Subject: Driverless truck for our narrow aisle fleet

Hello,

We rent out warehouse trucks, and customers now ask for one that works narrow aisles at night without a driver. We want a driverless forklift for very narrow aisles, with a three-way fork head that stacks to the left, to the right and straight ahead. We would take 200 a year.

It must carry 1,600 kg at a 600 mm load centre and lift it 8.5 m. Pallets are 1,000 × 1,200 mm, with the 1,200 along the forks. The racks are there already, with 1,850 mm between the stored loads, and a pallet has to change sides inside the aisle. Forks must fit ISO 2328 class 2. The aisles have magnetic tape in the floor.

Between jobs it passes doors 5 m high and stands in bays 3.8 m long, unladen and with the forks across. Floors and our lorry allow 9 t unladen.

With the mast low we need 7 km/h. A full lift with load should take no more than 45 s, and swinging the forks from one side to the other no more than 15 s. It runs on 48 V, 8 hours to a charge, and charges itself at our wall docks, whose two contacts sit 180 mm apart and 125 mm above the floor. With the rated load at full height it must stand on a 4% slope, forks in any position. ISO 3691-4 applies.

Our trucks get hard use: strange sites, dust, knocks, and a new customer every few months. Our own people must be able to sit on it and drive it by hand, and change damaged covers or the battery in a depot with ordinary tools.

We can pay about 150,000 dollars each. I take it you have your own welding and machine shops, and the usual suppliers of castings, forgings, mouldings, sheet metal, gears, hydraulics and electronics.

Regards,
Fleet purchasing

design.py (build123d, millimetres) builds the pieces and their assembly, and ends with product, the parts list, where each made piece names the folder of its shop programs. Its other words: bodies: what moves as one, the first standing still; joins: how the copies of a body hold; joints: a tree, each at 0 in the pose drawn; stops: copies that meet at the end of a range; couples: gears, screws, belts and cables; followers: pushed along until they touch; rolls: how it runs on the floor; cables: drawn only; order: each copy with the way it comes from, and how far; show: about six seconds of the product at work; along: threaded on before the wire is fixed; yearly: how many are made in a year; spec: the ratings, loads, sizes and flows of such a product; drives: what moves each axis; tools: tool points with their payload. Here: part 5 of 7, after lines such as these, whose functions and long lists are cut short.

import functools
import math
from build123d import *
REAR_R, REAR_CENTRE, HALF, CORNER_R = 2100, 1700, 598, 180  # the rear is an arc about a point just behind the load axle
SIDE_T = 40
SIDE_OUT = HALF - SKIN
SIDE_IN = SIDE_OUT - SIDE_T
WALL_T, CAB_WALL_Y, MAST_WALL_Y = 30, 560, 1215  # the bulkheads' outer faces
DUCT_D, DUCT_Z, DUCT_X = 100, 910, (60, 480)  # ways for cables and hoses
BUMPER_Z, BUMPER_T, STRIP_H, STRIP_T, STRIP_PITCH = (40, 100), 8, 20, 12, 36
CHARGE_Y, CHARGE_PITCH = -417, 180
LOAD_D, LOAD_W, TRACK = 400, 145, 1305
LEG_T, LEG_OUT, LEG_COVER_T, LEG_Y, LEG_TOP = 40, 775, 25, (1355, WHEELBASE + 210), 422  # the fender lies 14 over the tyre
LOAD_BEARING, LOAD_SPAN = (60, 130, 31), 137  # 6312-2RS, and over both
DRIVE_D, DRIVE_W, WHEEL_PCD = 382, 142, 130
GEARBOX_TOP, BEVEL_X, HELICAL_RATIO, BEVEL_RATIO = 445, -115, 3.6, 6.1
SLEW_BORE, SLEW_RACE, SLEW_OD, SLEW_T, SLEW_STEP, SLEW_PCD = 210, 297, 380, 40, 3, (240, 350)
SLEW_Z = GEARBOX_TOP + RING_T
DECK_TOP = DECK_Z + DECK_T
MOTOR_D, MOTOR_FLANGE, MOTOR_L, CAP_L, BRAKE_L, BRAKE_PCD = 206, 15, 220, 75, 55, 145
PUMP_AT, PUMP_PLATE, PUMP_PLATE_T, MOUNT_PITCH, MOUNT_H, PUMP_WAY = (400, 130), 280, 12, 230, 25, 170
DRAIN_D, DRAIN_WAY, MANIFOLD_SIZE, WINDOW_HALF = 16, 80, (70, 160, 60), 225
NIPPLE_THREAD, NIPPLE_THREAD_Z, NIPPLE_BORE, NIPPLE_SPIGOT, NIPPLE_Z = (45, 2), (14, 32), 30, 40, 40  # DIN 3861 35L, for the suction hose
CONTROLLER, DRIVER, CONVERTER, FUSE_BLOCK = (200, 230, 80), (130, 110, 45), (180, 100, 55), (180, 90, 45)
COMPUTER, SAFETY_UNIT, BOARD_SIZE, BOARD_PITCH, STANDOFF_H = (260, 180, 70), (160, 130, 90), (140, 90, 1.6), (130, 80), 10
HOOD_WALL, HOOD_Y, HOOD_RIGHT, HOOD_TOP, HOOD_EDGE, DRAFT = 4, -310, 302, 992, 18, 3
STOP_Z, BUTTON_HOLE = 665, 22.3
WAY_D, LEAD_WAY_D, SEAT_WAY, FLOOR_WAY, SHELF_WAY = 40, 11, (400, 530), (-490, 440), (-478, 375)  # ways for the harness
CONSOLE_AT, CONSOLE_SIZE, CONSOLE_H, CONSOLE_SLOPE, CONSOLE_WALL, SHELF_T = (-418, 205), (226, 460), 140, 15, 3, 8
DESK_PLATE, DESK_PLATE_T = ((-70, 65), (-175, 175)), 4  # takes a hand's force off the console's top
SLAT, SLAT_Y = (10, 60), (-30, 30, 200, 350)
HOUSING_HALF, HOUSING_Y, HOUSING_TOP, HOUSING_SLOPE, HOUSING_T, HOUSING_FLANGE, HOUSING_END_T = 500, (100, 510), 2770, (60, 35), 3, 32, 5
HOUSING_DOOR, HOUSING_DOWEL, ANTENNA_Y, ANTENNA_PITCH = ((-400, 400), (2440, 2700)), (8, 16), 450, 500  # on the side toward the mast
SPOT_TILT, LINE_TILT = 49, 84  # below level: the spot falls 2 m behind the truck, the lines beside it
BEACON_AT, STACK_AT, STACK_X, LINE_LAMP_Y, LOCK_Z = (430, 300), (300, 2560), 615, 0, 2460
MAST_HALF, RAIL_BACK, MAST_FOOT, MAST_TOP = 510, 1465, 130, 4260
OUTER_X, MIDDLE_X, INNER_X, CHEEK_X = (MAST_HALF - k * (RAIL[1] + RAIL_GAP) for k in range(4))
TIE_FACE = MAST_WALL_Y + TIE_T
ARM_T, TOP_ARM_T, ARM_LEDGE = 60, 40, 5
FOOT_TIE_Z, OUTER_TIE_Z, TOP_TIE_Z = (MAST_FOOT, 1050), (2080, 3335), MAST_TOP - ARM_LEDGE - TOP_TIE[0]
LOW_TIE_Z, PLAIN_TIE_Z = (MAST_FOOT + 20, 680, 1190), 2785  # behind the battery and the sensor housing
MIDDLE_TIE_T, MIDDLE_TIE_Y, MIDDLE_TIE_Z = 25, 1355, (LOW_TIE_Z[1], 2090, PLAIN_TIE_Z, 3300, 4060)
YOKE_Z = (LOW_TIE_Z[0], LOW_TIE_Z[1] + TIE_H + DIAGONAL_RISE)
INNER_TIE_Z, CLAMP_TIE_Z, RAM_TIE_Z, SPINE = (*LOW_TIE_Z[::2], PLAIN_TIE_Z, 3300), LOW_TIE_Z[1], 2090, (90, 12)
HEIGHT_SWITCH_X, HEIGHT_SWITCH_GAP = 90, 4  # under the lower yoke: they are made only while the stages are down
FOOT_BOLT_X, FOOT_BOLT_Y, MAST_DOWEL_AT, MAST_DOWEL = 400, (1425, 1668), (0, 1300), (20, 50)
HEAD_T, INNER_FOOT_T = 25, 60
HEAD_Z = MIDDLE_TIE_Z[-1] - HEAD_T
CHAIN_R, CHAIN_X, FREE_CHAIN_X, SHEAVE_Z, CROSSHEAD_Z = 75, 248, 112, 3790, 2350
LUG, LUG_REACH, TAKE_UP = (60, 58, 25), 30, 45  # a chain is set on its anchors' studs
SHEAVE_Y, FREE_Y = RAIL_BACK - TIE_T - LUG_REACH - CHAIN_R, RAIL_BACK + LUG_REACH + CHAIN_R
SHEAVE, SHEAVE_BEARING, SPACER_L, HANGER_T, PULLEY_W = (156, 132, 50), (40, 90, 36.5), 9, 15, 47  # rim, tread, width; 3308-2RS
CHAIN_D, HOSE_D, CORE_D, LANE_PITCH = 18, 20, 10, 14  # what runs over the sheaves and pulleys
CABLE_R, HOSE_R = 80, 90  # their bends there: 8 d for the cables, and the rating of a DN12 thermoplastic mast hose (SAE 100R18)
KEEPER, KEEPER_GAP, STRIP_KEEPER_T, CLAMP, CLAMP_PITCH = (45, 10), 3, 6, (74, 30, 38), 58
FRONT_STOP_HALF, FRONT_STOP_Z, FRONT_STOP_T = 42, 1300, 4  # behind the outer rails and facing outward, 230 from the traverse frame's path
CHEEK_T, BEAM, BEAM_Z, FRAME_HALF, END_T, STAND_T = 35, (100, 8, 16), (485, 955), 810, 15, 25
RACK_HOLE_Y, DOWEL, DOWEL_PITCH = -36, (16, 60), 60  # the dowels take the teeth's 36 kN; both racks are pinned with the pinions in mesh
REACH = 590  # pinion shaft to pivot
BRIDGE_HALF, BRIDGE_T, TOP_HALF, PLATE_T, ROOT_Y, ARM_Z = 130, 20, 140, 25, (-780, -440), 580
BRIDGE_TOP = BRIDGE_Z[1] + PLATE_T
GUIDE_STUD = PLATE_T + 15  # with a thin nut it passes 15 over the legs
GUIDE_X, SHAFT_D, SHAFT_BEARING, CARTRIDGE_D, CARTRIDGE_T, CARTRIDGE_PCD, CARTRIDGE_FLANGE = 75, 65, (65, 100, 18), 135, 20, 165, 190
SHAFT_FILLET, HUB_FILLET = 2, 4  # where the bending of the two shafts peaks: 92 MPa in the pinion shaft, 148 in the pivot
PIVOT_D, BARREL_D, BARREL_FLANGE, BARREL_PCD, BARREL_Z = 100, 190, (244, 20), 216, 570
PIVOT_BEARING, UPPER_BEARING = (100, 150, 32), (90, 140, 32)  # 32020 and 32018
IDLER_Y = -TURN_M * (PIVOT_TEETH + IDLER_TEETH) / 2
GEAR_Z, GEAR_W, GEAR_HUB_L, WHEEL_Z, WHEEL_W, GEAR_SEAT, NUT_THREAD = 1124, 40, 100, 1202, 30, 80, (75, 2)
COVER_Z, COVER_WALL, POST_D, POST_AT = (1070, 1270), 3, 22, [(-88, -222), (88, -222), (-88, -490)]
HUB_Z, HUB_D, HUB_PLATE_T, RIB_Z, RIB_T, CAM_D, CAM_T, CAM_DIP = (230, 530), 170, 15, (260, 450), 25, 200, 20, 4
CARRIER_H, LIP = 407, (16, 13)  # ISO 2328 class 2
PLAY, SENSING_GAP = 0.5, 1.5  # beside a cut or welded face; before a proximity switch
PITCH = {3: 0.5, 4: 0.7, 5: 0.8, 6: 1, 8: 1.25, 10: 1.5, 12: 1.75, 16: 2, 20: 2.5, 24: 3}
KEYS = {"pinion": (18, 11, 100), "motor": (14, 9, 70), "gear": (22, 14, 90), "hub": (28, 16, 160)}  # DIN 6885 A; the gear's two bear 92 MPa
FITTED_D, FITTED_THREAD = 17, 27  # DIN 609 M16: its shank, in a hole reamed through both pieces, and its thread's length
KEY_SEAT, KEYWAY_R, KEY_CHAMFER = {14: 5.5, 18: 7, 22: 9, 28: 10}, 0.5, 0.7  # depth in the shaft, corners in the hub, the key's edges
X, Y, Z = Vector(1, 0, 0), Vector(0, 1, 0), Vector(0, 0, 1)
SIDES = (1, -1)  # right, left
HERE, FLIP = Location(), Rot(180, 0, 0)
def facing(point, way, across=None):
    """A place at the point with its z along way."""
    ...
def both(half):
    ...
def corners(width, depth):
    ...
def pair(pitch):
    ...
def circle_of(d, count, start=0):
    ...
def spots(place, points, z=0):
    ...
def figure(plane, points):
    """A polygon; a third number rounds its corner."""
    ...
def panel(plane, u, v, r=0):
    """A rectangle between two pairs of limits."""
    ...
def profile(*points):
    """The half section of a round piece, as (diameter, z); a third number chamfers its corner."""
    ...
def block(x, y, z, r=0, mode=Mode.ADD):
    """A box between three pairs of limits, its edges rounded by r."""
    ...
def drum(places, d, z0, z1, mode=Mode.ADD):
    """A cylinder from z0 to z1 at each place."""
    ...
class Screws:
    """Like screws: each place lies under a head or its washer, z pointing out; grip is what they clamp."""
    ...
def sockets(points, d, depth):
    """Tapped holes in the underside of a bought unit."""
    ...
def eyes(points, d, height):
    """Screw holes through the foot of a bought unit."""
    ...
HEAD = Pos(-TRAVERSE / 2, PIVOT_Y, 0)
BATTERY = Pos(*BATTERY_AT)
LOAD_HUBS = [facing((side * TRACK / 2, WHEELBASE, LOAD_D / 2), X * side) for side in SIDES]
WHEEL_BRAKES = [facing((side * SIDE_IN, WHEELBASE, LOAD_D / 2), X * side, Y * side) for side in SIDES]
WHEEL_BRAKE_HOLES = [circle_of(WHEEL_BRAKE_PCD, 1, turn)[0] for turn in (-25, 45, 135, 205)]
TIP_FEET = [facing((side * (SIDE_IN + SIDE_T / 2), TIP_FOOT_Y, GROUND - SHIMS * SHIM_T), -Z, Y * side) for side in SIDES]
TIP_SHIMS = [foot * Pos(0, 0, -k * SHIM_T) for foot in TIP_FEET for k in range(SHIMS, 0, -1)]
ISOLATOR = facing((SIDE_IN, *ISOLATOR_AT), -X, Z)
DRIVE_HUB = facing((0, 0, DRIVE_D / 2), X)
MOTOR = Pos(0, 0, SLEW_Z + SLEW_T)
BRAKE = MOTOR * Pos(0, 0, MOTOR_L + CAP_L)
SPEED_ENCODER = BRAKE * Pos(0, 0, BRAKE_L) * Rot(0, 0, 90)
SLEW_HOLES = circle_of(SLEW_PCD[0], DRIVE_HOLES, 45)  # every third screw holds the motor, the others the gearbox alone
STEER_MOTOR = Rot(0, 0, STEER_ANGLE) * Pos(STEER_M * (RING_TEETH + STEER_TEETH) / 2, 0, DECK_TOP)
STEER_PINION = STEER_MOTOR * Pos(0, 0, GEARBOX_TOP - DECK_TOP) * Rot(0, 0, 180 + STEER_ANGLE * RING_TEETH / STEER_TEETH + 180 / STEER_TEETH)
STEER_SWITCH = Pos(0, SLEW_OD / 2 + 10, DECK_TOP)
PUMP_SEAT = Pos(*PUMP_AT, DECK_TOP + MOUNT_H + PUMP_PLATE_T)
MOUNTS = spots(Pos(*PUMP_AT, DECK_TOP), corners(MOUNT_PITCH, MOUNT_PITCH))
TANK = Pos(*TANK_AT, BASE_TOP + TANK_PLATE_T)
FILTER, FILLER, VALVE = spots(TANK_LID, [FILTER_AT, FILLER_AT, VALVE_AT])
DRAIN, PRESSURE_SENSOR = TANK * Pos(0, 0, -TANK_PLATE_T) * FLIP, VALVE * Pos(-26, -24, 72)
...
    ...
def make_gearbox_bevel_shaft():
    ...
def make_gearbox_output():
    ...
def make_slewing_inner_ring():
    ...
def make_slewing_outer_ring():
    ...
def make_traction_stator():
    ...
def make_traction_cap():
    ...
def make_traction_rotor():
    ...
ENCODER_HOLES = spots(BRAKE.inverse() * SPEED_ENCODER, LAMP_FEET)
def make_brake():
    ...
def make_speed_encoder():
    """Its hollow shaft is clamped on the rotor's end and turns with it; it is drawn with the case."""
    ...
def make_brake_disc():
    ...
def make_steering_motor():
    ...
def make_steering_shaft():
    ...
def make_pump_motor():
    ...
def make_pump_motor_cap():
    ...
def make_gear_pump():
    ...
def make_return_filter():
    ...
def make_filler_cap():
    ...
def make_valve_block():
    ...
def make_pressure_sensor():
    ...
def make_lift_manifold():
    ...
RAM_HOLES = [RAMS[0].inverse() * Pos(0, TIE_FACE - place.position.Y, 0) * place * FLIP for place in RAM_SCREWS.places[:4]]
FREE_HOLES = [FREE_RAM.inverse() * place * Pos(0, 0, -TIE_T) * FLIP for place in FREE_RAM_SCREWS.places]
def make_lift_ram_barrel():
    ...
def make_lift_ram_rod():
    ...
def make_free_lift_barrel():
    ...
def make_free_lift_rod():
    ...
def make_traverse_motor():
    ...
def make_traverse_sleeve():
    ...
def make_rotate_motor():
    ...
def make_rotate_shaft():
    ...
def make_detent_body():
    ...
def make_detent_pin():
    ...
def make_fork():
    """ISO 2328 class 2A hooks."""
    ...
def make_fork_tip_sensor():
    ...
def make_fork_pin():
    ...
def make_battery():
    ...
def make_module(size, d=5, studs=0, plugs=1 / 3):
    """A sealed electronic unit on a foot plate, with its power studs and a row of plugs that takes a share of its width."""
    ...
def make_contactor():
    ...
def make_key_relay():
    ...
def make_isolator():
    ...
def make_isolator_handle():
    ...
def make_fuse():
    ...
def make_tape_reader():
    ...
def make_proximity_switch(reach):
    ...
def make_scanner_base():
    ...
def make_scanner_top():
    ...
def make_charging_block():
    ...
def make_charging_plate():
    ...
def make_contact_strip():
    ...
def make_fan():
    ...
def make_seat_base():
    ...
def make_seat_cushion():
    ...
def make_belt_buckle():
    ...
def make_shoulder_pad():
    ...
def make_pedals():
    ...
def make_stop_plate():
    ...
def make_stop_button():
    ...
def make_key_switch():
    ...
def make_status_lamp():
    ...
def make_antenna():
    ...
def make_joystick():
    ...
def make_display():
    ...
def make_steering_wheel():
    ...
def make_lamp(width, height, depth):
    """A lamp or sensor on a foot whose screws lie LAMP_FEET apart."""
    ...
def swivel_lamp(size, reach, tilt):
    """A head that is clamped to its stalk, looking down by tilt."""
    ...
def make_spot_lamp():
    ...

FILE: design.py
def make_line_lamp():
    with BuildPart() as part:
        extrude(panel(Plane.XY, both(44), both(20), 6), 6)
        swivel_lamp((56, 48, 68), 40, LINE_TILT)
        eyes(LAMP_FEET, 5, 6)
    return part.part


def make_lidar():
    with BuildPart() as part:
        revolve(profile((0, 0), (102, 0), (102, 20), (98, 22), (98, 58), (102, 60), (102, 78, 5), (0, 78)), Axis.Z)
        sockets(LIDAR_FEET, 6, 13)
    return part.part


def make_lamp_base(d, height):
    with BuildPart() as part:
        revolve(profile((0, 0), (d, 0), (d, height, 4), (0, height)), Axis.Z)
        sockets(UNIT_FEET, 6, 13)
    return part.part


def make_dome(d, z0, z1):
    with BuildPart() as part:
        revolve(figure(Plane.XZ, [(0, z0), (d / 2, z0), (0.45 * d, z1, 0.3 * d), (0, z1)]), Axis.Z)
    return part.part


def make_mast_top_sensor():
    with BuildPart() as part:
        revolve(profile((0, 0), (104, 0), (104, 36, 3), (76, 39), (96, 78), (96, 90, 4), (30, 90), (30, 104), (0, 104)), Axis.Z)
        sockets(UNIT_FEET, 6, 13)
    return part.part


STACK_REACH, STACK_TIER = STACK_X - HOUSING_HALF - HOUSING_END_T, 55


def make_stack_foot():
    with BuildPart() as part:
        extrude(panel(Plane.XY, both(44), both(20), 6), 6)
        drum(HERE, 24, 0, STACK_REACH)
        drum(facing((0, 0, STACK_REACH), Y), 52, -20, 35)
        eyes(LAMP_FEET, 5, 6)
    return part.part


def make_stack_tier(k):
    with BuildPart() as part:
        drum(facing((0, 35 + k * STACK_TIER, STACK_REACH), Y), 50, 0, STACK_TIER)
    return part.part


def make_code_reader():
    with BuildPart() as part:
        block(both(90), both(45), (0, 92), 8)
        drum(facing((0, 0, 46), X), 56, 0, 100)
        sockets(UNIT_FEET, 6, 13)
    return part.part


def make_height_encoder():
    with BuildPart() as part:
        extrude(panel(Plane.XY, both(92), both(42), 6), 6)
        block(both(65), both(42), (1, 130), 8)
        drum(HERE, 16, 125, 150)
        eyes(pair(160), 6, 6)
    return part.part


def make_angle_sensor():
    with BuildPart() as part:
        extrude(panel(Plane.XY, both(28), both(12), 5), 3)
        revolve(profile((0, -3), (24, -3), (24, 0), (32, 0), (32, 16, 2), (0, 16)), Axis.Z)
        eyes(ANGLE_FEET, 4, 3)
    return part.part


def make_sensor_magnet():
    with BuildPart() as part:
        drum(HERE, 20, 0, 4)
    return part.part


# ======== Assembly


def at(places, piece, frame=HERE):
    return [frame * place * piece for place in places]


def shifted(places, z, turn=HERE):
    return [place * Pos(0, 0, z) * turn for place in places]


def key_place(kind, d, z):
    return facing((d / 2 - KEY_SEAT[KEYS[kind][0]], 0, z), X, Z)


OTHER_LEG = Pos(-2 * SIDE_IN + LEG_T, 0, 0)
LOAD_SEATS = [hub * Pos(0, 0, z) for hub in LOAD_HUBS for z in (-LOAD_SPAN / 2, LOAD_SPAN / 2 - LOAD_BEARING[2])]
SHEAVE_SEATS = shifted(SHEAVES, -SHEAVE_BEARING[2] / 2)
PANEL_NUTS = [REAR_STOP * Pos(0, 0, -HOOD_WALL - 0.06) * FLIP, *[unit * Pos(0, 0, -CONSOLE_WALL - DESK_PLATE_T * clamps) * FLIP for unit, clamps in zip(CONTROLS, DESK_CLAMPS)],
              STATUS_LAMP * Pos(0, 0, -HOUSING_T) * FLIP, *shifted(FRONT_STOPS, -FRONT_STOP_T, FLIP), *shifted(ANTENNAS, -HOUSING_T, FLIP)]
BOX_TIE_Z = sorted((*OUTER_TIE_Z, PLAIN_TIE_Z))
BEACON_BASE, BEACON_H, TOP_LAMP = 62, 186, (62, 104, 160)

if __name__ == "__main__":
    assembly = Compound(children=[
        # chassis
        make_base_plate(),  # Base plate-1
        make_right_side_plate(),  # Right side plate-1
        make_left_side_plate(),  # Left side plate-1
        make_cab_bulkhead(),  # Cab bulkhead-1

        make_mast_bulkhead(),  # Mast bulkhead-1
        make_drive_deck(),  # Drive deck-1
        *at([HERE, OTHER_LEG], make_leg_plate()),  # Leg plate
        *at([HERE, Pos(LEG_COVER_T - 2 * LEG_OUT, 0, 0)], make_leg_cover()),  # Leg cover
        *at([HERE, Pos(LEG_COVER_T - LEG_OUT - SIDE_OUT, 0, 0)], make_leg_web()),  # Leg web
        *at([HERE, Pos(-TRACK, 0, 0)], make_fender()),  # Fender
        *at(TIP_FEET, make_tip_foot()),  # Tip foot
        *at(TIP_SHIMS, make_tip_shim()),  # Tip shim
        *TIP_SCREWS.copies(),  # Tip foot screw
        make_right_skirt(),  # Right skirt-1
        make_left_skirt(),  # Left skirt-1
        make_centre_skirt(),  # Centre skirt-1
        make_bumper_shelf(),  # Bumper shelf-1
        make_bumper_rail(),  # Bumper rail-1
        make_step_band(),  # Step band-1
        make_step_tread(),  # Step tread-1
        make_step_riser(),  # Step riser-1
        *at(LEDGES, make_ledge()),  # Ledge
        make_console_shelf(),  # Console shelf-1
        make_ballast_slab(),  # Ballast slab-1
        BATTERY * make_battery(),  # Battery-1
        *BATTERY_BOLTS.copies(),  # Battery bolt
        ISOLATOR * make_isolator(),  # Battery isolator-1
        ISOLATOR * Pos(0, 0, -SIDE_T) * FLIP * make_isolator_handle(),  # Isolator handle-1
        *ISOLATOR_SCREWS.copies(),  # Isolator screw
        *at(DUCTS, make_cable_bush(DUCT_D, DUCT_D - 12, WALL_T + 2)),  # Duct bush
        *at([Pos(0, 0, BUMPER_Z[0] + 2 + k * STRIP_PITCH) for k in range(2)], make_contact_strip()),  # Contact strip
        *at([*SCANNERS, FRONT_SCANNER], make_scanner_base()),  # Safety scanner
        *at([*SCANNERS, FRONT_SCANNER], make_scanner_top()),  # Safety scanner top
        *SCANNER_SCREWS.copies(),  # Front scanner screw
        CHARGER * make_charging_block(),  # Charging block-1
        *at(spots(CHARGER, pair(CHARGE_PITCH)), make_charging_plate()),  # Charging plate
        *SHELF_SCREWS.copies(),  # Bumper shelf screw
        TAPE_READER * make_tape_reader(),  # Tape reader-1
        *TAPE_SCREWS.copies(),  # Tape reader screw
        # load wheels
        *at(LOAD_HUBS, make_tyre(LOAD_D, LOAD_W)),  # Load tyre
        *at(LOAD_HUBS, make_load_wheel_centre()),  # Load wheel centre
        *at(LOAD_SEATS, make_outer_ring(*LOAD_BEARING)),  # Load bearing outer ring
        *at(LOAD_SEATS, make_inner_ring(*LOAD_BEARING)),  # Load bearing inner ring
        *at(LOAD_HUBS, make_wheel_spacer()),  # Wheel spacer
        *at(shifted(LOAD_HUBS, -LOAD_SPAN / 2, FLIP), make_wheel_collar()),  # Wheel collar
        *at(LOAD_HUBS, make_load_axle()),  # Load axle
        *at(WHEEL_BRAKES, make_wheel_brake()),  # Wheel brake
        *at(WHEEL_BRAKES, make_wheel_brake_discs()),  # Wheel brake discs
        *WHEEL_BRAKE_SCREWS.copies(),  # Wheel brake screw
        *at(shifted(LOAD_HUBS, AXLE_END, FLIP), make_slotted_nut(AXLE_THREAD[0], *AXLE_NUT)),  # Axle nut
        # drive and steering
        DRIVE_HUB * make_tyre(DRIVE_D, DRIVE_W),  # Drive tyre-1
        DRIVE_HUB * make_drive_rim(),  # Drive rim-1
        *WHEEL_BOLTS.copies(),  # Wheel bolt
        make_gearbox_case(),  # Gearbox case-1
        make_gearbox_input(),  # Gearbox input-1
        BEVEL * make_gearbox_bevel_shaft(),  # Gearbox bevel shaft-1
        DRIVE_HUB * make_gearbox_output(),  # Gearbox output-1
        Pos(0, 0, GEARBOX_TOP) * make_ring_gear(),  # Ring gear-1
        Pos(0, 0, SLEW_Z) * make_slewing_inner_ring(),  # Slewing inner ring-1
        Pos(0, 0, SLEW_Z) * make_slewing_outer_ring(),  # Slewing outer ring-1
        *SLEW_SCREWS.copies(),  # Slewing ring screw
        MOTOR * make_traction_stator(),  # Traction stator-1
        MOTOR * make_traction_cap(),  # Traction motor cap-1
        MOTOR * make_traction_rotor(),  # Traction rotor-1
        *DRIVE_SCREWS.copies(),  # Drive unit screw
        *MOTOR_SCREWS.copies(),  # Traction motor screw
        BRAKE * make_brake(),  # Brake-1
        BRAKE * make_brake_disc(),  # Brake disc-1
        *BRAKE_SCREWS.copies(),  # Brake screw
        SPEED_ENCODER * make_speed_encoder(),  # Speed encoder-1
        *ENCODER_SCREWS.copies(),  # Speed encoder screw
        STEER_MOTOR * make_steering_motor(),  # Steering motor-1
        STEER_PINION * make_steering_shaft(),  # Steering shaft-1
        STEER_PINION * make_steering_pinion(),  # Steering pinion-1
        *at([STEER_PINION * FLIP, HEAD * TURN_PINION * Pos(0, 0, WHEEL_W)], make_end_washer()),  # End washer
        *STEER_END_SCREW.copies(),  # Steering pinion screw
        *STEER_SCREWS.copies(),  # Steering motor screw
        STEER_SWITCH * make_proximity_switch(DECK_TOP - SLEW_Z - SENSING_GAP),  # Steering switch-1
        # hydraulics
        *at(MOUNTS, make_rubber_mount()),  # Rubber mount
        make_pump_plate(),  # Pump plate-1
        PUMP_SEAT * make_pump_motor(),  # Pump motor-1
        PUMP_SEAT * make_pump_motor_cap(),  # Pump motor cap-1
        PUMP_SEAT * make_gear_pump(),  # Gear pump-1
        *PUMP_MOTOR_SCREWS.copies(),  # Pump motor screw
        *PUMP_SCREWS.copies(),  # Pump screw
        *MOUNT_SCREWS.copies(),  # Mount screw
        make_tank_floor(),  # Tank floor-1
        TANK * make_tank_front(),  # Tank front-1
        TANK_BACK * make_tank_back(),  # Tank back-1
        NIPPLE * make_suction_nipple(),  # Suction nipple-1
        make_tank_lid(),  # Tank lid-1
        *TANK_SCREWS.copies(),  # Tank screw
        FILTER * make_return_filter(),  # Return filter-1
        *FILTER_SCREWS.copies(),  # Filter screw
        FILLER * make_filler_cap(),  # Filler cap-1
        VALVE * make_valve_block(),  # Valve block-1
        *VALVE_SCREWS.copies(),  # Valve screw
        PRESSURE_SENSOR * make_pressure_sensor(),  # Pressure sensor-1
        DRAIN * make_drain_plug(),  # Drain plug-1
        MANIFOLD * make_lift_manifold(),  # Lift manifold-1
        *MANIFOLD_SCREWS.copies(),  # Manifold screw
        # power electrics
        make_controller_panel(),  # Controller panel-1
        *PANEL_SCREWS.copies(),  # Panel screw
        *at(CONTROLLERS, make_module(CONTROLLER, 6, 5)),  # Motor controller
        *CONTROLLER_SCREWS.copies(),  # Controller screw
        *at([STEER_DRIVER, *(HEAD * place for place in HEAD_DRIVERS)], make_module(DRIVER, 5, 2, 0.72)),  # Servo driver
        JUNCTION * make_module(DRIVER),  # Junction box-1
        DC_CONVERTER * make_module(CONVERTER, 5, 2),  # DC converter-1
        *at(CONTACTORS, make_contactor()),  # Main contactor
        KEY_RELAY * make_key_relay(),  # Key relay-1
        FUSE * make_fuse(),  # Main fuse-1
        CHARGE_CONTACTOR * make_contactor(),  # Charging contactor-1
        BRANCH_FUSES * make_module(FUSE_BLOCK, 5, 5),  # Branch fuses-1
        *MODULE_SCREWS.copies(),  # Module screw
        *FUSE_SCREWS.copies(),  # Fuse screw
        # covers and cab
        make_cab_floor(),  # Cab floor-1
        *FLOOR_SCREWS.copies(),  # Floor screw
        make_floor_hatch(),  # Floor hatch-1
        *HATCH_SCREWS.copies(),  # Floor hatch screw
        PEDALS * make_pedals(),  # Pedals-1
        *PEDAL_SCREWS.copies(),  # Pedal screw
        make_seat_box(),  # Seat box-1
        *SEAT_BOX_SCREWS.copies(),  # Seat box screw
        make_service_lid(),  # Service lid-1
        *SERVICE_SCREWS.copies(),  # Service lid screw
        SEAT * make_seat_base(),  # Seat base-1
        SEAT * make_seat_cushion(),  # Seat-1
        SEAT * make_belt_buckle(),  # Belt buckle-1
        *SEAT_SCREWS.copies(),  # Seat screw
        make_shoulder_pad(),  # Shoulder pad-1
        make_hood(),  # Hood-1
        *HOOD_SCREWS.copies(),  # Hood screw
        make_right_flank(),  # Right flank-1
        make_left_flank(),  # Left flank-1
        *FLANK_SCREWS.copies(),  # Flank screw
        *LAP_SCREW.copies(),  # Flank lap screw
        *STEP_SCREW.copies(),  # Flank step screw
        *at(FANS, make_fan()),  # Fan
        *FAN_SCREWS.copies(),  # Fan screw
        *at([HERE, Pos(-SIDE_OUT - HALF, 0, 0)], make_battery_door()),  # Battery door
        *DOOR_SCREWS.copies(),  # Door screw
        LID * make_battery_lid(),  # Battery lid-1
        *LID_SCREWS.copies(),  # Lid screw
        CONSOLE * make_console(),  # Console-1
        CONSOLE * DESK * Pos(0, 0, -CONSOLE_WALL) * make_desk_plate(),  # Desk plate-1
        *CONSOLE_SCREWS.copies(),  # Console screw
        *at(LID_SCREWS.places + CONSOLE_SCREWS.places, make_washer(6)),  # Rim washer
        *at(HOOD_SCREWS.places + [HEAD * place for place in COVER_SCREWS.places], make_washer(8)),  # Cover washer
        *at([*WAY_BUSHES, *(HEAD * way for way in HEAD_WAYS)], make_cable_bush(WAY_D, 34, 10)),  # Harness bush
        *at([REAR_STOP, CAB_STOP, *FRONT_STOPS], make_stop_plate()),  # Stop plate
        *at([REAR_STOP, CAB_STOP, *FRONT_STOPS], make_stop_button()),  # Stop button
        STEERING_WHEEL * make_steering_wheel(),  # Steering wheel-1
        KEY_SWITCH * make_key_switch(),  # Key switch-1
        JOYSTICK * make_joystick(),  # Joystick-1
        DISPLAY * make_display(),  # Display-1
        *at(PANEL_NUTS, make_slotted_nut(22, 29, 6)),  # Panel nut
        # guard and sensor housing
        *at(POSTS, make_guard_post()),  # Guard post
        *at(GUARD_BOLTS.places, make_post_sleeve()),  # Post sleeve
        *GUARD_BOLTS.copies(),  # Guard bolt
        *at(CROSS_BEAMS, make_guard_cross_beam()),  # Guard cross beam
        *at(SIDE_BEAMS, make_guard_side_beam()),  # Guard side beam
        *at([Pos(0, y, GUARD_MID.Z) for y in SLAT_Y], make_guard_slat()),  # Guard slat
        *at(GUARD_EARS, make_guard_ear()),  # Guard ear
        make_roof_plate(),  # Roof plate-1
        *at(BRACES, make_mast_brace()),  # Mast brace
        *at(BRACE_EYES, make_brace_eye()),  # Brace eye
        *BRACE_BOLTS.copies(),  # Brace bolt
        *at(shifted(BRACE_BOLTS.places, -BRACE_BOLTS.grip, FLIP), make_nut(16)),  # Brace nut
        *at(BEAM_BUSHES, make_cable_bush(LEAD_WAY_D, 8, 7)),  # Lead bush
        CAMERA * make_lamp(56, 52, 45),  # Camera-1
        *CAMERA_SCREWS.copies(),  # Camera screw
        *at(LINE_LAMPS, make_line_lamp()),  # Line lamp
        *LINE_LAMP_SCREWS.copies(),  # Line lamp screw
        NAV_COMPUTER * make_module(COMPUTER),  # Navigation computer-1
        SAFETY_CONTROLLER * make_module(SAFETY_UNIT),  # Safety controller-1
        *COMPUTER_SCREWS.copies(),  # Computer screw
        *at(spots(BOARD_SEAT, corners(*BOARD_PITCH)), make_standoff()),  # Standoff
        BOARD * make_lamp_board(),  # Lamp board-1
        *BOARD_SCREWS.copies(),  # Board screw
        make_sensor_housing(),  # Sensor housing-1
        *at([HERE, Pos(-2 * HOUSING_HALF - HOUSING_END_T, 0, 0)], make_housing_end()),  # Housing end
        *HOUSING_SCREWS.copies(),  # Housing screw
        *at(HOUSING_DOWELS, make_dowel(*HOUSING_DOWEL)),  # Housing dowel
        make_housing_door(),  # Housing door-1
        *HOUSING_DOOR_SCREWS.copies(),  # Housing door screw
        *at(ANTENNAS, make_antenna()),  # Antenna
        POST_BUSH * make_cable_bush(BUTTON_HOLE, 18, 7),  # Post bush-1
        make_lidar_post(),  # Lidar post-1
        make_lidar_plate(),  # Lidar plate-1
        LIDAR * make_lidar(),  # Lidar-1
        *LIDAR_SCREWS.copies(),  # Lidar screw
        SPOT_LAMP * make_spot_lamp(),  # Spot lamp-1
        *SPOT_SCREWS.copies(),  # Spot lamp screw
        BEACON * make_lamp_base(104, BEACON_BASE),  # Beacon-1
        BEACON * make_dome(96, BEACON_BASE, BEACON_H),  # Beacon dome-1
        *BEACON_SCREWS.copies(),  # Beacon screw
        STATUS_LAMP * make_status_lamp(),  # Status lamp-1
        *at(STACKS, make_stack_foot()),  # Stack light
        *at(STACKS, make_stack_tier(0)),  # Green tier
        *at(STACKS, make_stack_tier(1)),  # Amber tier
        *at(STACKS, make_stack_tier(2)),  # Red tier
        *STACK_SCREWS.copies(),  # Stack light screw
        # mast
        *at(RAILS[:2], make_mast_rail()),  # Mast rail
        make_mast_foot(),  # Mast foot-1
        make_foot_tie(),  # Foot tie-1
        make_waist_tie(),  # Waist tie-1
        make_outer_tie(),  # Outer tie-1
        make_plain_tie(),  # Plain tie-1
        make_anchor_tie(),  # Anchor tie-1

        *at([Pos(side * (OUTER_X - ARM_T / 2), 0, z) for side in SIDES for z in BOX_TIE_Z], make_tie_arm()),  # Tie arm
        make_top_tie(),  # Top tie-1
        *at([Pos(side * (OUTER_X - TOP_ARM_T / 2), 0, TOP_TIE_Z) for side in SIDES], make_top_tie_arm()),  # Top tie arm
        *at(MAST_POSTS[0], make_lower_mast_post()),  # Lower mast post
        *at(MAST_POSTS[1], make_upper_mast_post()),  # Upper mast post
        *MAST_BOLTS.copies(),  # Mast bolt
        *FOOT_BOLTS.copies(),  # Mast foot bolt
        Pos(*MAST_DOWEL_AT, MAST_FOOT - MAST_DOWEL[1]) * make_dowel(*MAST_DOWEL),  # Mast dowel-1
        *at(FRONT_STOPS, make_stop_bracket()),  # Stop bracket
        *at(MAST_EARS, make_mast_ear()),  # Mast ear
        make_top_sensor_bracket(),  # Top sensor bracket-1
        make_reader_bracket(),  # Reader bracket-1
        TOP_UNIT * make_mast_top_sensor(),  # Mast top sensor-1
        TOP_UNIT * make_dome(*TOP_LAMP),  # Mast top lamp-1
        READER * make_code_reader(),  # Code reader-1
        *MAST_UNIT_SCREWS.copies(),  # Mast unit screw
        WIRE_ENCODER * make_height_encoder(),  # Height encoder-1
        *WIRE_SCREWS.copies(),  # Height encoder screw
        *at(HEIGHT_SWITCHES, make_lamp(56, 26, YOKE_Z[0] - MAST_FOOT - HEIGHT_SWITCH_GAP)),  # Height switch
        *HEIGHT_SCREWS.copies(),  # Height switch screw
        *at(RAILS[2:], make_stage_rail()),  # Stage rail
        *at(RAIL_CAPS, make_rail_cap()),  # Rail cap
        *RAIL_CAP_SCREWS.copies(),  # Rail cap screw
        *at([Pos(0, 0, z) for z in MIDDLE_TIE_Z], make_middle_tie()),  # Middle tie
        *at([Pos(side * (MIDDLE_X - ARM_T / 2), 0, z) for z in MIDDLE_TIE_Z for side in SIDES], make_middle_tie_arm()),  # Middle tie arm
        *at([Pos(0, 0, z) for z in YOKE_Z], make_middle_yoke()),  # Middle yoke
        *at(DIAGONALS, make_middle_diagonal()),  # Middle diagonal
        make_mast_head(),  # Mast head-1
        *at([facing((side * CHAIN_X + x, SHEAVE_Y, SHEAVE_Z), X) for side in SIDES for x in (PIN_CLIP - HANGER_T, -PIN_CLIP)], make_sheave_hanger()),  # Sheave hanger
        *at([Pos(x, SHEAVE_Y, SHEAVE_Z) for x in (CHAIN_X, -CHAIN_X, LANE_X)], make_chain_keeper()),  # Chain keeper
        Pos(-LANE_X, SHEAVE_Y, SHEAVE_Z) * make_hose_keeper(),  # Hose keeper-1
        *at([Pos(0, 0, z) for z in INNER_TIE_Z], make_inner_tie()),  # Inner tie
        make_inner_top_tie(),  # Inner top tie-1
        make_clamp_tie(),  # Clamp tie-1
        Pos(0, 0, RAM_TIE_Z) * make_ram_tie(),  # Ram tie-1
        make_mast_spine(),  # Mast spine-1
        make_inner_foot(),  # Inner foot-1
        *at(MAST_ROLLERS, make_mast_roller()),  # Mast roller
        *at(SIDE_ROLLERS, make_side_roller()),  # Side roller
        *at(LUGS, make_chain_lug()),  # Chain lug
        *at(LUGS, make_chain_anchor()),  # Chain anchor
        *at(shifted(LUGS, -LUG[2], FLIP), make_nut(20)),  # Anchor nut
        *at(LUGS, make_nut(20, thin=True)),  # Anchor locknut
        *at(CHAIN_SWITCHES, make_chain_switch()),  # Chain switch
        *SLACK_SCREWS.copies(),  # Chain switch screw
        *at(CABLE_CLAMPS, make_clamp(CORE_D, SHEAVE_Y - CABLE_R - TIE_FACE, LANES)),  # Cable clamp
        *at(HOSE_CLAMPS, make_clamp(HOSE_D, SHEAVE_Y - HOSE_R - TIE_FACE, [0])),  # Hose clamp
        *CLAMP_SCREWS.copies(),  # Clamp screw
        *at(RAMS, make_lift_ram_barrel()),  # Lift ram barrel
        *at(RAMS, make_lift_ram_rod()),  # Lift ram rod
        *RAM_SCREWS.copies(),  # Ram screw
        FREE_RAM * make_free_lift_barrel(),  # Free lift barrel-1
        FREE_RAM * make_free_lift_rod(),  # Free lift rod-1
        *FREE_RAM_SCREWS.copies(),  # Free lift ram screw
        facing((0, FREE_Y, CROSSHEAD_Z), X) * make_crosshead(),  # Crosshead-1
        Pos(0, FREE_Y, CROSSHEAD_Z) * make_crosshead_keeper(),  # Crosshead keeper-1
        *at([*shifted(RAMS, HEAD_Z + HEAD_T - MAST_FOOT), Pos(0, FREE_Y, CROSSHEAD_Z + CROSSHEAD_FLAT + STRIP_KEEPER_T)], make_nut(24)),  # Rod nut
        *at(SHEAVES, make_chain_sheave()),  # Chain sheave
        *at(SHEAVE_SEATS, make_outer_ring(*SHEAVE_BEARING)),  # Sheave bearing outer ring
        *at(SHEAVE_SEATS, make_inner_ring(*SHEAVE_BEARING)),  # Sheave bearing inner ring
        *at(shifted(SHEAVES, SHEAVE_BEARING[2] / 2), make_circlip(SHEAVE_BEARING[1])),  # Sheave circlip
        *at(shifted(SHEAVES, SHEAVE_BEARING[2] / 2) + shifted(SHEAVES[:2], -SHEAVE_SIDE) + LANE_SPACERS, make_sheave_spacer()),  # Sheave spacer
        *at(PULLEYS, make_cable_pulley()),  # Cable pulley
        HOSE_PULLEY * make_hose_pulley(),  # Hose pulley-1
        *at(SHEAVES[:2], make_sheave_pin()),  # Sheave pin
        *at(shifted(SHEAVES[:2], PIN_CLIP) + [sheave * Pos(0, 0, clip - FREE_CHAIN_X) for sheave, clip in zip(SHEAVES[2:], CROSSHEAD_CLIPS)], make_circlip(SHEAVE_BEARING[0])),  # Pin circlip
        # traverse frame
        *at([HERE, Pos(CHEEK_T - 2 * CHEEK_X, 0, 0)], make_carriage_cheek()),  # Carriage cheek
        make_cheek_tie(),  # Cheek tie-1
        make_lower_beam(),  # Lower beam-1
        make_upper_beam(),  # Upper beam-1
        make_clamp_stand(),  # Clamp stand-1
        make_lower_track(),  # Lower track-1
        make_upper_track(),  # Upper track-1
        *at(RACKS, make_rack()),  # Rack
        *RACK_SCREWS.copies(),  # Rack screw
        *at(DOWELS, make_dowel(*DOWEL)),  # Rack dowel
        *TARGET_SCREWS.copies(),  # Switch target
        *at([HERE, Pos(-2 * FRAME_HALF - END_T, 0, 0)], make_end_plate()),  # End plate
        *END_SCREWS.copies(),  # End plate screw
        *at([*BUFFERS, *(HEAD * place for place in TURN_BUFFERS), *MAST_BUFFERS], make_buffer()),  # Buffer
        *at([DRAG_ENDS[0], HEAD * DRAG_ENDS[1]], make_energy_chain_bracket()),  # Energy chain bracket
        *DRAG_SCREWS.copies(),  # Energy chain screw
        *at(MARKERS, make_lamp(56, 64, 20)),  # Marker lamp
        *MARKER_SCREWS.copies(),  # Marker screw
        BEAMS[1] * BEAM_BACK * make_cable_bush(BUTTON_HOLE, 18, 10),  # Marker bush-1
        # bridge
        *at([HERE, Pos(BRIDGE_T - 2 * BRIDGE_HALF, 0, 0)], make_bridge_side(), HEAD),  # Bridge side
        HEAD * make_bridge_wall(),  # Bridge wall-1
        HEAD * make_bridge_foot(),  # Bridge foot-1
        HEAD * make_bridge_root_plate(),  # Bridge root plate-1
        HEAD * make_gear_plate(),  # Gear plate-1
        HEAD * Pos(0, IDLER_Y, BRIDGE_TOP) * make_idler_boss(),  # Idler boss-1
        HEAD * make_bridge_floor(),  # Bridge floor-1
        HEAD * make_detent_block(),  # Detent block-1
        HEAD * make_turn_stop(),  # Turn stop-1
        *at(spots(Pos(0, 0, BRIDGE_TOP), POST_AT), make_cover_post(), HEAD),  # Cover post
        HEAD * make_head_cover(),  # Head cover-1
        *COVER_SCREWS.copies(HEAD),  # Head cover screw
        *at(GUIDES, make_guide_roller(), HEAD),  # Guide roller
        *at(shifted(GUIDES, -PLATE_T, FLIP), make_nut(24, thin=True), HEAD),  # Roller nut
        *DRIVER_SCREWS.copies(HEAD),  # Head driver screw
        *at(BAYS, make_driver_hatch(), HEAD),  # Driver hatch
        *BAY_SCREWS.copies(HEAD),  # Driver hatch screw
        HEAD * make_roller_plate(),  # Roller plate-1
        *at(LOAD_ROLLERS, make_mast_roller(), HEAD),  # Load roller
        *at(HOLD_DOWN_ROLLERS, make_mast_roller(), HEAD),  # Hold-down roller
        HEAD * make_energy_chain_arm(),  # Energy chain arm-1
        *ROLLER_PLATE_SCREWS.copies(HEAD),  # Roller plate screw
        HEAD * LIMIT_SWITCH * make_proximity_switch(BRIDGE_TOP - TARGET_TOP - SENSING_GAP),  # Traverse switch-1
        HEAD * SHAFT * make_pinion_shaft(),  # Pinion shaft-1
        *at([SHAFT * Rot(0, 0, turn) * key_place(*key) for turn in (0, 180) for key in SHAFT_KEYS[:2]], make_key("pinion"), HEAD),  # Pinion key
        HEAD * SHAFT * key_place(*SHAFT_KEYS[2]) * make_key("motor"),  # Traverse motor key-1
        *at(PINIONS, make_traverse_pinion(), HEAD),  # Traverse pinion
        HEAD * SHAFT_BEARINGS[0] * make_outer_ring(*SHAFT_BEARING),  # Shaft bearing outer ring-1
        HEAD * SHAFT_BEARINGS[0] * make_inner_ring(*SHAFT_BEARING),  # Shaft bearing inner ring-1
        HEAD * SHAFT_BEARINGS[1] * make_floating_ring(inner=False),  # Floating bearing outer ring-1
        HEAD * SHAFT_BEARINGS[1] * make_floating_ring(inner=True),  # Floating bearing inner ring-1
        HEAD * Pos(0, -REACH, BRIDGE_TOP) * make_bearing_cartridge(),  # Bearing cartridge-1
        HEAD * TRAVERSE_MOTOR * make_traverse_motor(),  # Traverse motor-1
        HEAD * TRAVERSE_MOTOR * Rot(0, 0, -90) * make_traverse_sleeve(),  # Traverse motor sleeve-1
        *CARTRIDGE_SCREWS.copies(HEAD),  # Traverse motor screw
        HEAD * make_pivot_housing(),  # Pivot housing-1
        *BARREL_SCREWS.copies(HEAD),  # Pivot housing screw
        HEAD * GREASE_POINT * make_grease_nipple(),  # Grease nipple-1
        HEAD * PIVOT_BEARINGS[0] * make_taper_cup(*PIVOT_BEARING),  # Pivot bearing cup-1
        HEAD * PIVOT_BEARINGS[0] * make_taper_cone(*PIVOT_BEARING),  # Pivot bearing cone-1
        HEAD * PIVOT_BEARINGS[1] * make_taper_cup(*UPPER_BEARING),  # Upper bearing cup-1
        HEAD * PIVOT_BEARINGS[1] * make_taper_cone(*UPPER_BEARING),  # Upper bearing cone-1
        HEAD * Pos(0, 0, BARREL_Z + 2) * make_shaft_seal(),  # Pivot seal-1
        HEAD * make_pivot_shaft(),  # Pivot shaft-1
        HEAD * key_place(*PIVOT_KEYS[0]) * make_key("hub"),  # Hub key-1
        *at([Rot(0, 0, turn) * key_place(*PIVOT_KEYS[1]) for turn in (0, 180)], make_key("gear"), HEAD),  # Gear key
        HEAD * make_pivot_gear(),  # Pivot gear-1
        HEAD * Pos(0, 0, GEAR_HUB_Z[1]) * make_slotted_nut(NUT_THREAD[0], *PIVOT_NUT),  # Pivot nut-1
        HEAD * Pos(0, 0, PIVOT_TOP) * make_sensor_magnet(),  # Sensor magnet-1
        HEAD * Pos(0, IDLER_Y, 0) * make_idler_pin(),  # Idler pin-1
        HEAD * IDLER * make_stepped_idler(),  # Stepped idler-1
        *at([IDLER * Pos(0, 0, z) for z in (IDLER_Z[0] + SHAFT_FILLET, IDLER_Z[1] - BUSH[1])], make_bush(), HEAD),  # Idler bush
        HEAD * TURN_MOTOR * make_rotate_motor(),  # Rotate motor-1
        HEAD * TURN_PINION * make_rotate_shaft(),  # Rotate motor shaft-1
        HEAD * TURN_PINION * make_rotate_pinion(),  # Rotate pinion-1
        *TURN_END_SCREW.copies(HEAD),  # Rotate pinion screw
        *TURN_SCREWS.copies(HEAD),  # Rotate motor screw
        HEAD * make_sensor_strap(),  # Sensor strap-1
        *STRAP_SCREWS.copies(HEAD),  # Strap screw
        HEAD * ANGLE_SENSOR * make_angle_sensor(),  # Angle sensor-1
        *SENSOR_SCREWS.copies(HEAD),  # Angle sensor screw
        HEAD * DETENT * make_detent_body(),  # Detent plunger-1
        HEAD * DETENT * make_detent_pin(),  # Detent pin-1
        # carrier and forks
        HEAD * make_carrier_hub(),  # Carrier hub-1
        *at([Pos(0, 0, z) for z in RIB_Z], make_carrier_rib(), HEAD),  # Carrier rib
        HEAD * make_carrier_back(),  # Carrier back-1
        HEAD * make_carrier_face(),  # Carrier face-1
        HEAD * make_detent_cam(),  # Detent cam-1
        *CAM_SCREWS.copies(HEAD),  # Cam screw
        HEAD * make_hub_plate(),  # Hub plate-1
        *HUB_SCREWS.copies(HEAD),  # Hub screw
        HEAD * PALLET_SWITCH * make_lamp(56, 26, 14),  # Pallet switch-1
        *PALLET_SCREWS.copies(HEAD),  # Pallet switch screw
        HEAD * FORK_CAMERA * make_lamp(56, 52, 45),  # Fork camera-1
        HEAD * SENSOR_HUB * make_lamp(56, 80, 30),  # Sensor hub-1
        *FORK_SENSOR_SCREWS.copies(HEAD),  # Fork sensor screw
        *at(FORKS, make_fork(), HEAD),  # Fork
        *at([fork * Pos(-LIP[0] / 2, 0, 0) for fork in FORKS], make_fork_pin(), HEAD),  # Fork pin
        *at(FORKS, make_fork_tip_sensor(), HEAD),  # Fork tip sensor
        *FORK_STOPS.copies(HEAD),  # Fork stop screw
    ])

# ======== Product

S235, S355, DC01, C45, CRMO = "mild steel S235", "structural steel S355", "steel DC01", "steel C45", "alloy steel 42CrMo4"
GREY, PALE, DARK, MID, SLATE, ORANGE = "#a4a3a6 paint", "#b4b3ba plastic", "#35373b paint", "#63646b paint", "#7a7d83 paint", "#e2580c paint"
STEEL, ZINC, ALU, BLACK = "blackened steel", "zinc steel", "aluminium", "black plastic"
pieces, count = {}, {}


def made(material, finish, *names):
    """Names, or (name, copies)."""
    for name, copies in (n if isinstance(n, tuple) else (n, 1) for n in names):
        pieces[name], count[name] = {"folder": name.lower().replace(" ", "_"), "material": material, "finish": finish}, copies


def bought(unit, *parts, copies=1, material="steel", **words):
    """The parts of one unit, each (name, finish, grams, its threads)."""
    for name, finish, grams, *threads in parts:
        pieces[name], count[name] = {"bought": unit, "material": material, "finish": finish, "grams": grams, **words}, copies
        if threads:
            pieces[name]["threads"] = [thread for group in threads for thread in group]


def threads(places, d, z0, z1, male=False, pitch=None):
    return [{"male": male, "d": d, "pitch": pitch or PITCH[d], "from": (p * Pos(0, 0, z0)).position, "to": (p * Pos(0, 0, z1)).position} for p in places]


def tapped(points, d, z0, z1):
    return threads(spots(HERE, points), d, z0, z1)


def stud(d, z0, z1, pitch=None):
    return threads([HERE], d, z0, z1, True, pitch)


def bearing(name, unit, copies, grams):
    bought(unit, (f"{name} outer ring", "ground steel", 0.55 * grams), (f"{name} inner ring", "ground steel", 0.45 * grams), copies=copies, material="bearing steel 100Cr6")

made(S355, GREY, "Base plate", "Right side plate", "Left side plate", "Drive deck", ("Leg plate", 2), ("Leg cover", 2), ("Leg web", 2), ("Tip foot", 2))
made(S355, SLATE, "Cab bulkhead", "Mast bulkhead")
made(S235, GREY, ("Fender", 2), "Right skirt", "Left skirt", "Centre skirt", "Bumper shelf", "Bumper rail", "Step band", "Step tread", "Step riser", ("Ledge", 3), "Console shelf", "Seat box", "Service lid")
made(S235, SLATE, ("Guard post", 4), ("Guard cross beam", 2), ("Guard side beam", 2), ("Guard slat", 4), ("Guard ear", 2), ("Post sleeve", 8), "Roof plate")
made(S235, DARK, "Ballast slab", "Cab floor", "Floor hatch", "Pump plate", "Tank floor", "Tank front", "Tank back", "Suction nipple", "Tank lid", ("Mast brace", 2), ("Brace eye", 4), "Top sensor bracket", "Reader bracket")
made(S235, DARK, ("Stop bracket", 2), ("Chain keeper", 3), "Hose keeper", "Crosshead keeper", "Clamp stand", "Energy chain arm")
made(DC01, ORANGE, "Right flank", "Left flank")
made(DC01, MID, ("Battery door", 2), "Sensor housing", "Housing door")
made(S235, MID, ("Housing end", 2), "Lidar post", "Lidar plate")
made("ABS", PALE, "Hood")
made("ABS", "#46474a plastic", "Battery lid", "Console")
made("ABS", "#e2580c plastic", "Head cover")
made(S355, DARK, ("Mast rail", 2), "Mast foot", "Foot tie", "Waist tie", "Outer tie", "Plain tie", "Anchor tie", ("Tie arm", 6), "Top tie", ("Top tie arm", 2), ("Mast ear", 2), ("Chain lug", 8))
made(S355, DARK, ("Lower mast post", 2), ("Upper mast post", 2), ("Middle yoke", 2), ("Middle diagonal", 2), "Inner top tie", "Cheek tie")
made(S355, DARK, ("Stage rail", 4), ("Rail cap", 4), ("Middle tie", 5), ("Middle tie arm", 10), "Mast head", ("Sheave hanger", 4), ("Inner tie", 4), "Clamp tie", "Ram tie", "Mast spine", "Inner foot")
made(S355, DARK, ("Carriage cheek", 2), "Lower beam", "Upper beam", "Lower track", "Upper track", ("End plate", 2), ("Bridge side", 2), "Bridge wall", "Bridge foot", "Bridge root plate", "Gear plate", "Bridge floor", "Detent block")
made(S355, DARK, "Roller plate", "Turn stop", ("Cover post", 3), "Idler boss", "Pivot housing", "Bearing cartridge", "Carrier hub", ("Carrier rib", 2), "Carrier back", "Carrier face")
made(S235, ZINC, ("Wheel collar", 2), ("Wheel spacer", 2), ("End washer", 2), ("Sheave spacer", 8), ("Tip shim", len(TIP_SHIMS)), "Sensor strap", "Hub plate", "Desk plate")
made(C45, STEEL, "Ring gear", ("Rack", 2), ("Chain sheave", 4), "Detent cam")
made(CRMO, STEEL, ("Load axle", 2), "Steering pinion", ("Sheave pin", 2), "Crosshead", "Pinion shaft", ("Traverse pinion", 2), "Pivot shaft", "Pivot gear", "Stepped idler", "Idler pin", "Rotate pinion")
made("acetal (POM)", BLACK, ("Cable pulley", 2), "Hose pulley")
made("aluminium 5052-H32", ALU, "Controller panel", ("Driver hatch", 2))
made("FR4", "green plastic", "Lamp board")
pieces["Load axle"]["threads"] = stud(AXLE_THREAD[0], *AXLE_THREAD_Z, AXLE_THREAD[1])
pieces["Pivot shaft"]["threads"] = stud(NUT_THREAD[0], *NUT_THREAD_Z, NUT_THREAD[1])
pieces["Suction nipple"]["threads"] = stud(NIPPLE_THREAD[0], *NIPPLE_THREAD_Z, NIPPLE_THREAD[1])

for screws in Screws.every:
    pieces[screws.name], count[screws.name] = {"bought": f"{screws.kind} M{screws.d}x{screws.length}"}, len(screws.places)
for bolts, grams in ((GUARD_BOLTS, 185), (BRACE_BOLTS, 170)):
    bought(f"hexagon fitted bolt DIN 609 M{bolts.d} x {bolts.length}, class 10.9", (bolts.name, STEEL, grams, stud(bolts.d, -bolts.length, FITTED_THREAD - bolts.length)), copies=len(bolts.places), material="bolt steel")
for name, nut, copies in (("Anchor nut", "ISO4032 M20", 8), ("Rod nut", "ISO4032 M24", 3), ("Brace nut", "ISO4032 M16", 4), ("Anchor locknut", "ISO4035 M20", 8), ("Roller nut", "ISO4035 M24", 4)):
    pieces[name], count[name] = {"bought": nut}, copies
pieces["Housing dowel"], count["Housing dowel"] = {"bought": "ISO2338 {}x{}".format(*HOUSING_DOWEL)}, len(HOUSING_DOWELS)
pieces["Rack dowel"], count["Rack dowel"] = {"bought": "ISO2338 {}x{}".format(*DOWEL)}, len(DOWELS)
pieces["Mast dowel"], count["Mast dowel"] = {"bought": "ISO2338 {}x{}".format(*MAST_DOWEL)}, 1
for name, d, copies in (("Rim washer", 6, 8), ("Cover washer", 8, 5)):
    pieces[name], count[name] = {"bought": f"ISO7089 M{d}"}, copies
for name, hole, grams, copies in (("Harness bush", WAY_D, 6, 11), ("Duct bush", DUCT_D, 70, 2), ("Post bush", BUTTON_HOLE, 2, 1), ("Marker bush", BUTTON_HOLE, 2, 1), ("Lead bush", LEAD_WAY_D, 1, 3)):
    bought(f"push-in cable grommet for a {hole} mm hole", (name, "black rubber", grams), copies=copies, material="rubber TPE")
bought("drain plug DIN 910 M16 x 1.5 with sealing ring", ("Drain plug", ZINC, 38, stud(DRAIN_D, -12, 0, 1.5)))
bought("grease nipple DIN 71412 A M6", ("Grease nipple", ZINC, 3, stud(6, -5.5, 0)))
for name, kind, copies in (("Pinion key", "pinion", 4), ("Traverse motor key", "motor", 1), ("Gear key", "gear", 2), ("Hub key", "hub", 1)):
    bought("parallel key DIN6885 A {} x {} x {}, steel C45".format(*KEYS[kind]), (name, "steel", round(math.prod(KEYS[kind]) * 0.00744)), copies=copies, material="steel C45")
bought("self-locking slotted nut M55 x 2", ("Axle nut", "steel", 210, threads([HERE], AXLE_THREAD[0], 0, AXLE_NUT[1], pitch=AXLE_THREAD[1])), copies=2)
bought("self-locking slotted nut M75 x 2", ("Pivot nut", "steel", 400, threads([HERE], NUT_THREAD[0], 0, PIVOT_NUT[1], pitch=NUT_THREAD[1])))
bought("slotted panel nut M22 x 1.5", ("Panel nut", BLACK, 4, threads([HERE], 22, 0, 6, pitch=1.5)), copies=len(PANEL_NUTS), material="PA6")
bought("shaft circlip DIN 471 40 x 1.75", ("Pin circlip", STEEL, 7), copies=4, material="spring steel", flexible=True)
bought("bore circlip DIN 472 90 x 3", ("Sheave circlip", STEEL, 33), copies=4, material="spring steel", flexible=True)
bought("hexagon standoff M3 x 10, male and female", ("Standoff", "brass", 2, stud(3, -5, 0), tapped([(0, 0)], 3, STANDOFF_H, STANDOFF_H - 6)), copies=4, material="brass")
bearing("Load bearing", "ball bearing 6312-2RS, 60 x 130 x 31", 4, 1700)
bearing("Sheave bearing", "double row ball bearing 3308-2RS, 40 x 90 x 36.5", 4, 1000)
bearing("Shaft bearing", "cylindrical roller bearing NJ1013, 65 x 100 x 18, greased, with sealing discs", 1, 520)
bearing("Floating bearing", "cylindrical roller bearing NU1013, 65 x 100 x 18, greased, with sealing discs", 1, 510)
bought("taper roller bearing 32020, 100 x 150 x 32", ("Pivot bearing cup", "ground steel", 600), ("Pivot bearing cone", "ground steel", 1300), material="bearing steel 100Cr6")
bought("taper roller bearing 32018, 90 x 140 x 32", ("Upper bearing cup", "ground steel", 550), ("Upper bearing cone", "ground steel", 1200), material="bearing steel 100Cr6")
bought("shaft seal 120 x 150 x 12", ("Pivot seal", "black rubber", 110), material="rubber NBR")
bought("wrapped bush 40 x 44 x 40, PTFE lined", ("Idler bush", "bronze", 85), copies=2, material="bronze")
for name, copies in (("Mast roller", 12), ("Load roller", 2), ("Hold-down roller", 2)):  # a roller comes off its stub or bracket for welding and for changing
    bought("radial mast roller 123 mm on a weld-on stub, static 132 kN", (name, "ground steel", 3500), copies=copies)
bought("side thrust roller 44 x 90 on needle bearings, in a weld-on bracket with an eccentric pin, static 90 kN", ("Side roller", "ground steel", 1850), copies=12)
bought("stud type track roller 107.7 mm with eccentric M24 stud, static 95 kN", ("Guide roller", "ground steel", 2700, stud(24, -GUIDE_STUD, -PLATE_T + 5)), copies=4, material="bearing steel 100Cr6")
bought("clamp block for three 10 mm cables", ("Cable clamp", BLACK, 70), copies=4, material="PA6")
bought("clamp block for a 20 mm hose", ("Hose clamp", BLACK, 70), copies=2, material="PA6")
bought("end bracket for an energy chain 36 mm high, bend radius 108", ("Energy chain bracket", BLACK, 25), copies=2, material="PA6")
bought("leaf chain anchor M20 for BL646", ("Chain anchor", ZINC, 870, stud(20, *ANCHOR_STUD)), copies=8)
bought("rubber mount 40 x 25, M8", ("Rubber mount", "black rubber", 80, stud(8, -18, 0), tapped([(0, 0)], 8, MOUNT_H, MOUNT_H - 11)), copies=4, material="rubber NR")
bought("rubber buffer 40 x 10, M8", ("Buffer", "black rubber", 35, stud(8, -13, 0)), copies=10, material="rubber NR")
bought("polyurethane load wheel 400 x 145, cast iron centre with splined hub, 4,500 kg rolling and 6,750 standing", ("Load tyre", "#b5622c rubber", 6800), ("Load wheel centre", DARK, 36000), copies=2, material="polyurethane on cast iron")
bought("polyurethane drive wheel 382 x 142, steel rim, 4,000 kg", ("Drive tyre", "#b5622c rubber", 6400), ("Drive rim", DARK, 16000), material="polyurethane on steel")
bought("helical and spiral bevel traction gearbox 22:1, 1,600 N m", ("Gearbox case", DARK, 48000, tapped(SLEW_HOLES, 12, GEARBOX_TOP, GEARBOX_TOP - 24)), ("Gearbox input", "steel", 1600),
       ("Gearbox bevel shaft", "steel", 5200), ("Gearbox output", "steel", 13000, tapped(circle_of(WHEEL_PCD, 6), 16, 10, -11.9)), material="cast iron and steel")
bought("crossed roller slewing bearing 210 x 380 x 43, sealed, static 281 kN", ("Slewing outer ring", "ground steel", 11900, tapped(circle_of(SLEW_PCD[1], 12, 15), 12, SLEW_T + SLEW_STEP, SLEW_STEP)),
       ("Slewing inner ring", "ground steel", 10400), material="bearing steel")
bought("AC traction motor 48 V 6.5 kW, 2,200 rpm, with encoder and thermistor", ("Traction stator", "black paint", 31000), ("Traction rotor", "steel", 14000),
       ("Traction motor cap", ALU, 3000, tapped(circle_of(BRAKE_PCD, 3, 60), 8, MOTOR_L + CAP_L, MOTOR_L + CAP_L - 20)))
bought("spring-applied brake 60 N m, 24 V 40 W, with encoder flange", ("Brake", ZINC, 6000, threads(ENCODER_HOLES, 5, 0, -12)), ("Brake disc", STEEL, 600))
bought("safety encoder 24 V, two channels for speed and direction, 12 mm hollow shaft", ("Speed encoder", ALU, 300), material="aluminium")
bought("spring-applied multi-disc wheel brake 350 N m, 24 V 60 W", ("Wheel brake", ZINC, 16000, tapped(WHEEL_BRAKE_HOLES, 10, 0, 20)), ("Wheel brake discs", STEEL, 2200), copies=2)
bought("planetary steering gear motor 48 V 0.6 kW, 50:1, with brake and absolute encoder, shaft DIN ISO 14 6 x 28 x 34", ("Steering motor", ALU, 10500), ("Steering shaft", "steel", 1200, tapped([(0, 0)], 8, 0.5, 21)))
bought("AC pump motor 48 V 15 kW, with encoder and thermistor", ("Pump motor", "black paint", 62000, tapped(PUMP_MOTOR_FEET + PUMP_FEET, 10, 0, 22)), ("Pump motor cap", ALU, 4500))
bought("gear pump 19 cm3, 210 bar, SAE A flange, inlet in the end cover", ("Gear pump", ALU, 4200), material="aluminium")
bought("tank-top return filter 10 um, 60 l/min, with down tube", ("Return filter", ALU, 1400), material="aluminium")
bought("filler breather M24 x 1.5 with dipstick", ("Filler cap", "red plastic", 60, stud(24, -12, 0, 1.5)), material="PA6")
bought("lift valve block 60 l/min: 160 bar relief, holding and proportional lowering valves, 24 V, manual lowering screw", ("Valve block", ALU, 3200, threads([VALVE.inverse() * PRESSURE_SENSOR], 12, 0, -14, pitch=1.5)), material="aluminium")
bought("pressure sensor 250 bar, M12 x 1.5, two channels, 24 V", ("Pressure sensor", "nickel", 90, stud(12, -12, 0, 1.5)))
bought("hydraulic manifold 250 bar, four G1/2 ports, one to a face", ("Lift manifold", ALU, 1600), material="aluminium")
bought("hydraulic cylinder, single acting, rod 63 x 2700, 200 bar, with hose-burst valve", ("Lift ram barrel", DARK, 82000, threads(RAM_HOLES, 12, 0, 19)),
       ("Lift ram rod", "chrome", 40000, stud(24, HEAD_Z - MAST_FOOT + HEAD_T + 26, HEAD_Z - MAST_FOOT + 15)), copies=2)
bought("hydraulic cylinder, single acting, rod 80 x 1550, 200 bar, with hose-burst valve", ("Free lift barrel", DARK, 50000, threads(FREE_HOLES, 12, 0, 24)),
       ("Free lift rod", "chrome", 32000, stud(24, *(CROSSHEAD_Z + CROSSHEAD_FLAT + STRIP_KEEPER_T - FREE_RAM.position.Z + z for z in (26, -10)))))
bought("bevel helical servo gear motor 48 V 1.5 kW, 100:1, hollow shaft, with brake and encoder", ("Traverse motor", "black paint", 14000), ("Traverse motor sleeve", "steel", 2700))
bought("planetary servo gear motor 48 V 1 kW, 100:1, with brake and encoder, shaft DIN ISO 14 6 x 28 x 34", ("Rotate motor", "black paint", 15000), ("Rotate motor shaft", "steel", 2200, tapped([(0, 0)], 8, WHEEL_W - 0.5, WHEEL_W - 21.5)))
bought("spring plunger M24, 5 mm stroke, 150 N", ("Detent plunger", STEEL, 190, stud(24, -15, 26)), ("Detent pin", "ground steel", 55))
bought("forged fork ISO 2328 class 2A, 50 x 125 x 1200, boron steel, with locking pin and photoelectric tip sensor 24 V", ("Fork", DARK, 74000), ("Fork pin", ZINC, 130), ("Fork tip sensor", BLACK, 20), copies=2)
bought("lithium iron phosphate battery 48 V 350 Ah, with protection circuit, thermistors and CAN", ("Battery", "#2b4f8f paint", 350000))
bought("AC motor controller 48 V 450 A, CAN", ("Motor controller", BLACK, 4100), copies=2, material="aluminium")
bought("servo driver 48 V 80 A, CAN, with brake output and safe torque off", ("Servo driver", ALU, 700), copies=3, material="aluminium")
bought("junction box 24 V: 20 fused outputs, CAN and safety terminals, keyed plugs", ("Junction box", BLACK, 450), material="PBT-GF30")
bought("DC converter 48 V to 24 V 30 A, fused", ("DC converter", ALU, 1400), material="aluminium")
bought("sealed main contactor 48 V 600 A continuous, coil 24 V, with mirror contact", ("Main contactor", BLACK, 1100), copies=len(CONTACTORS), material="PBT-GF30")
bought("relay 48 V 40 A, coil 48 V, drops out 30 s after its key", ("Key relay", BLACK, 220), material="PBT-GF30")
bought("battery isolator switch 48 V 600 A with lockable handle", ("Battery isolator", BLACK, 850), ("Isolator handle", "red plastic", 60), material="PBT-GF30")
bought("fuse 630 A 80 V in its holder", ("Main fuse", BLACK, 250), material="PBT-GF30")
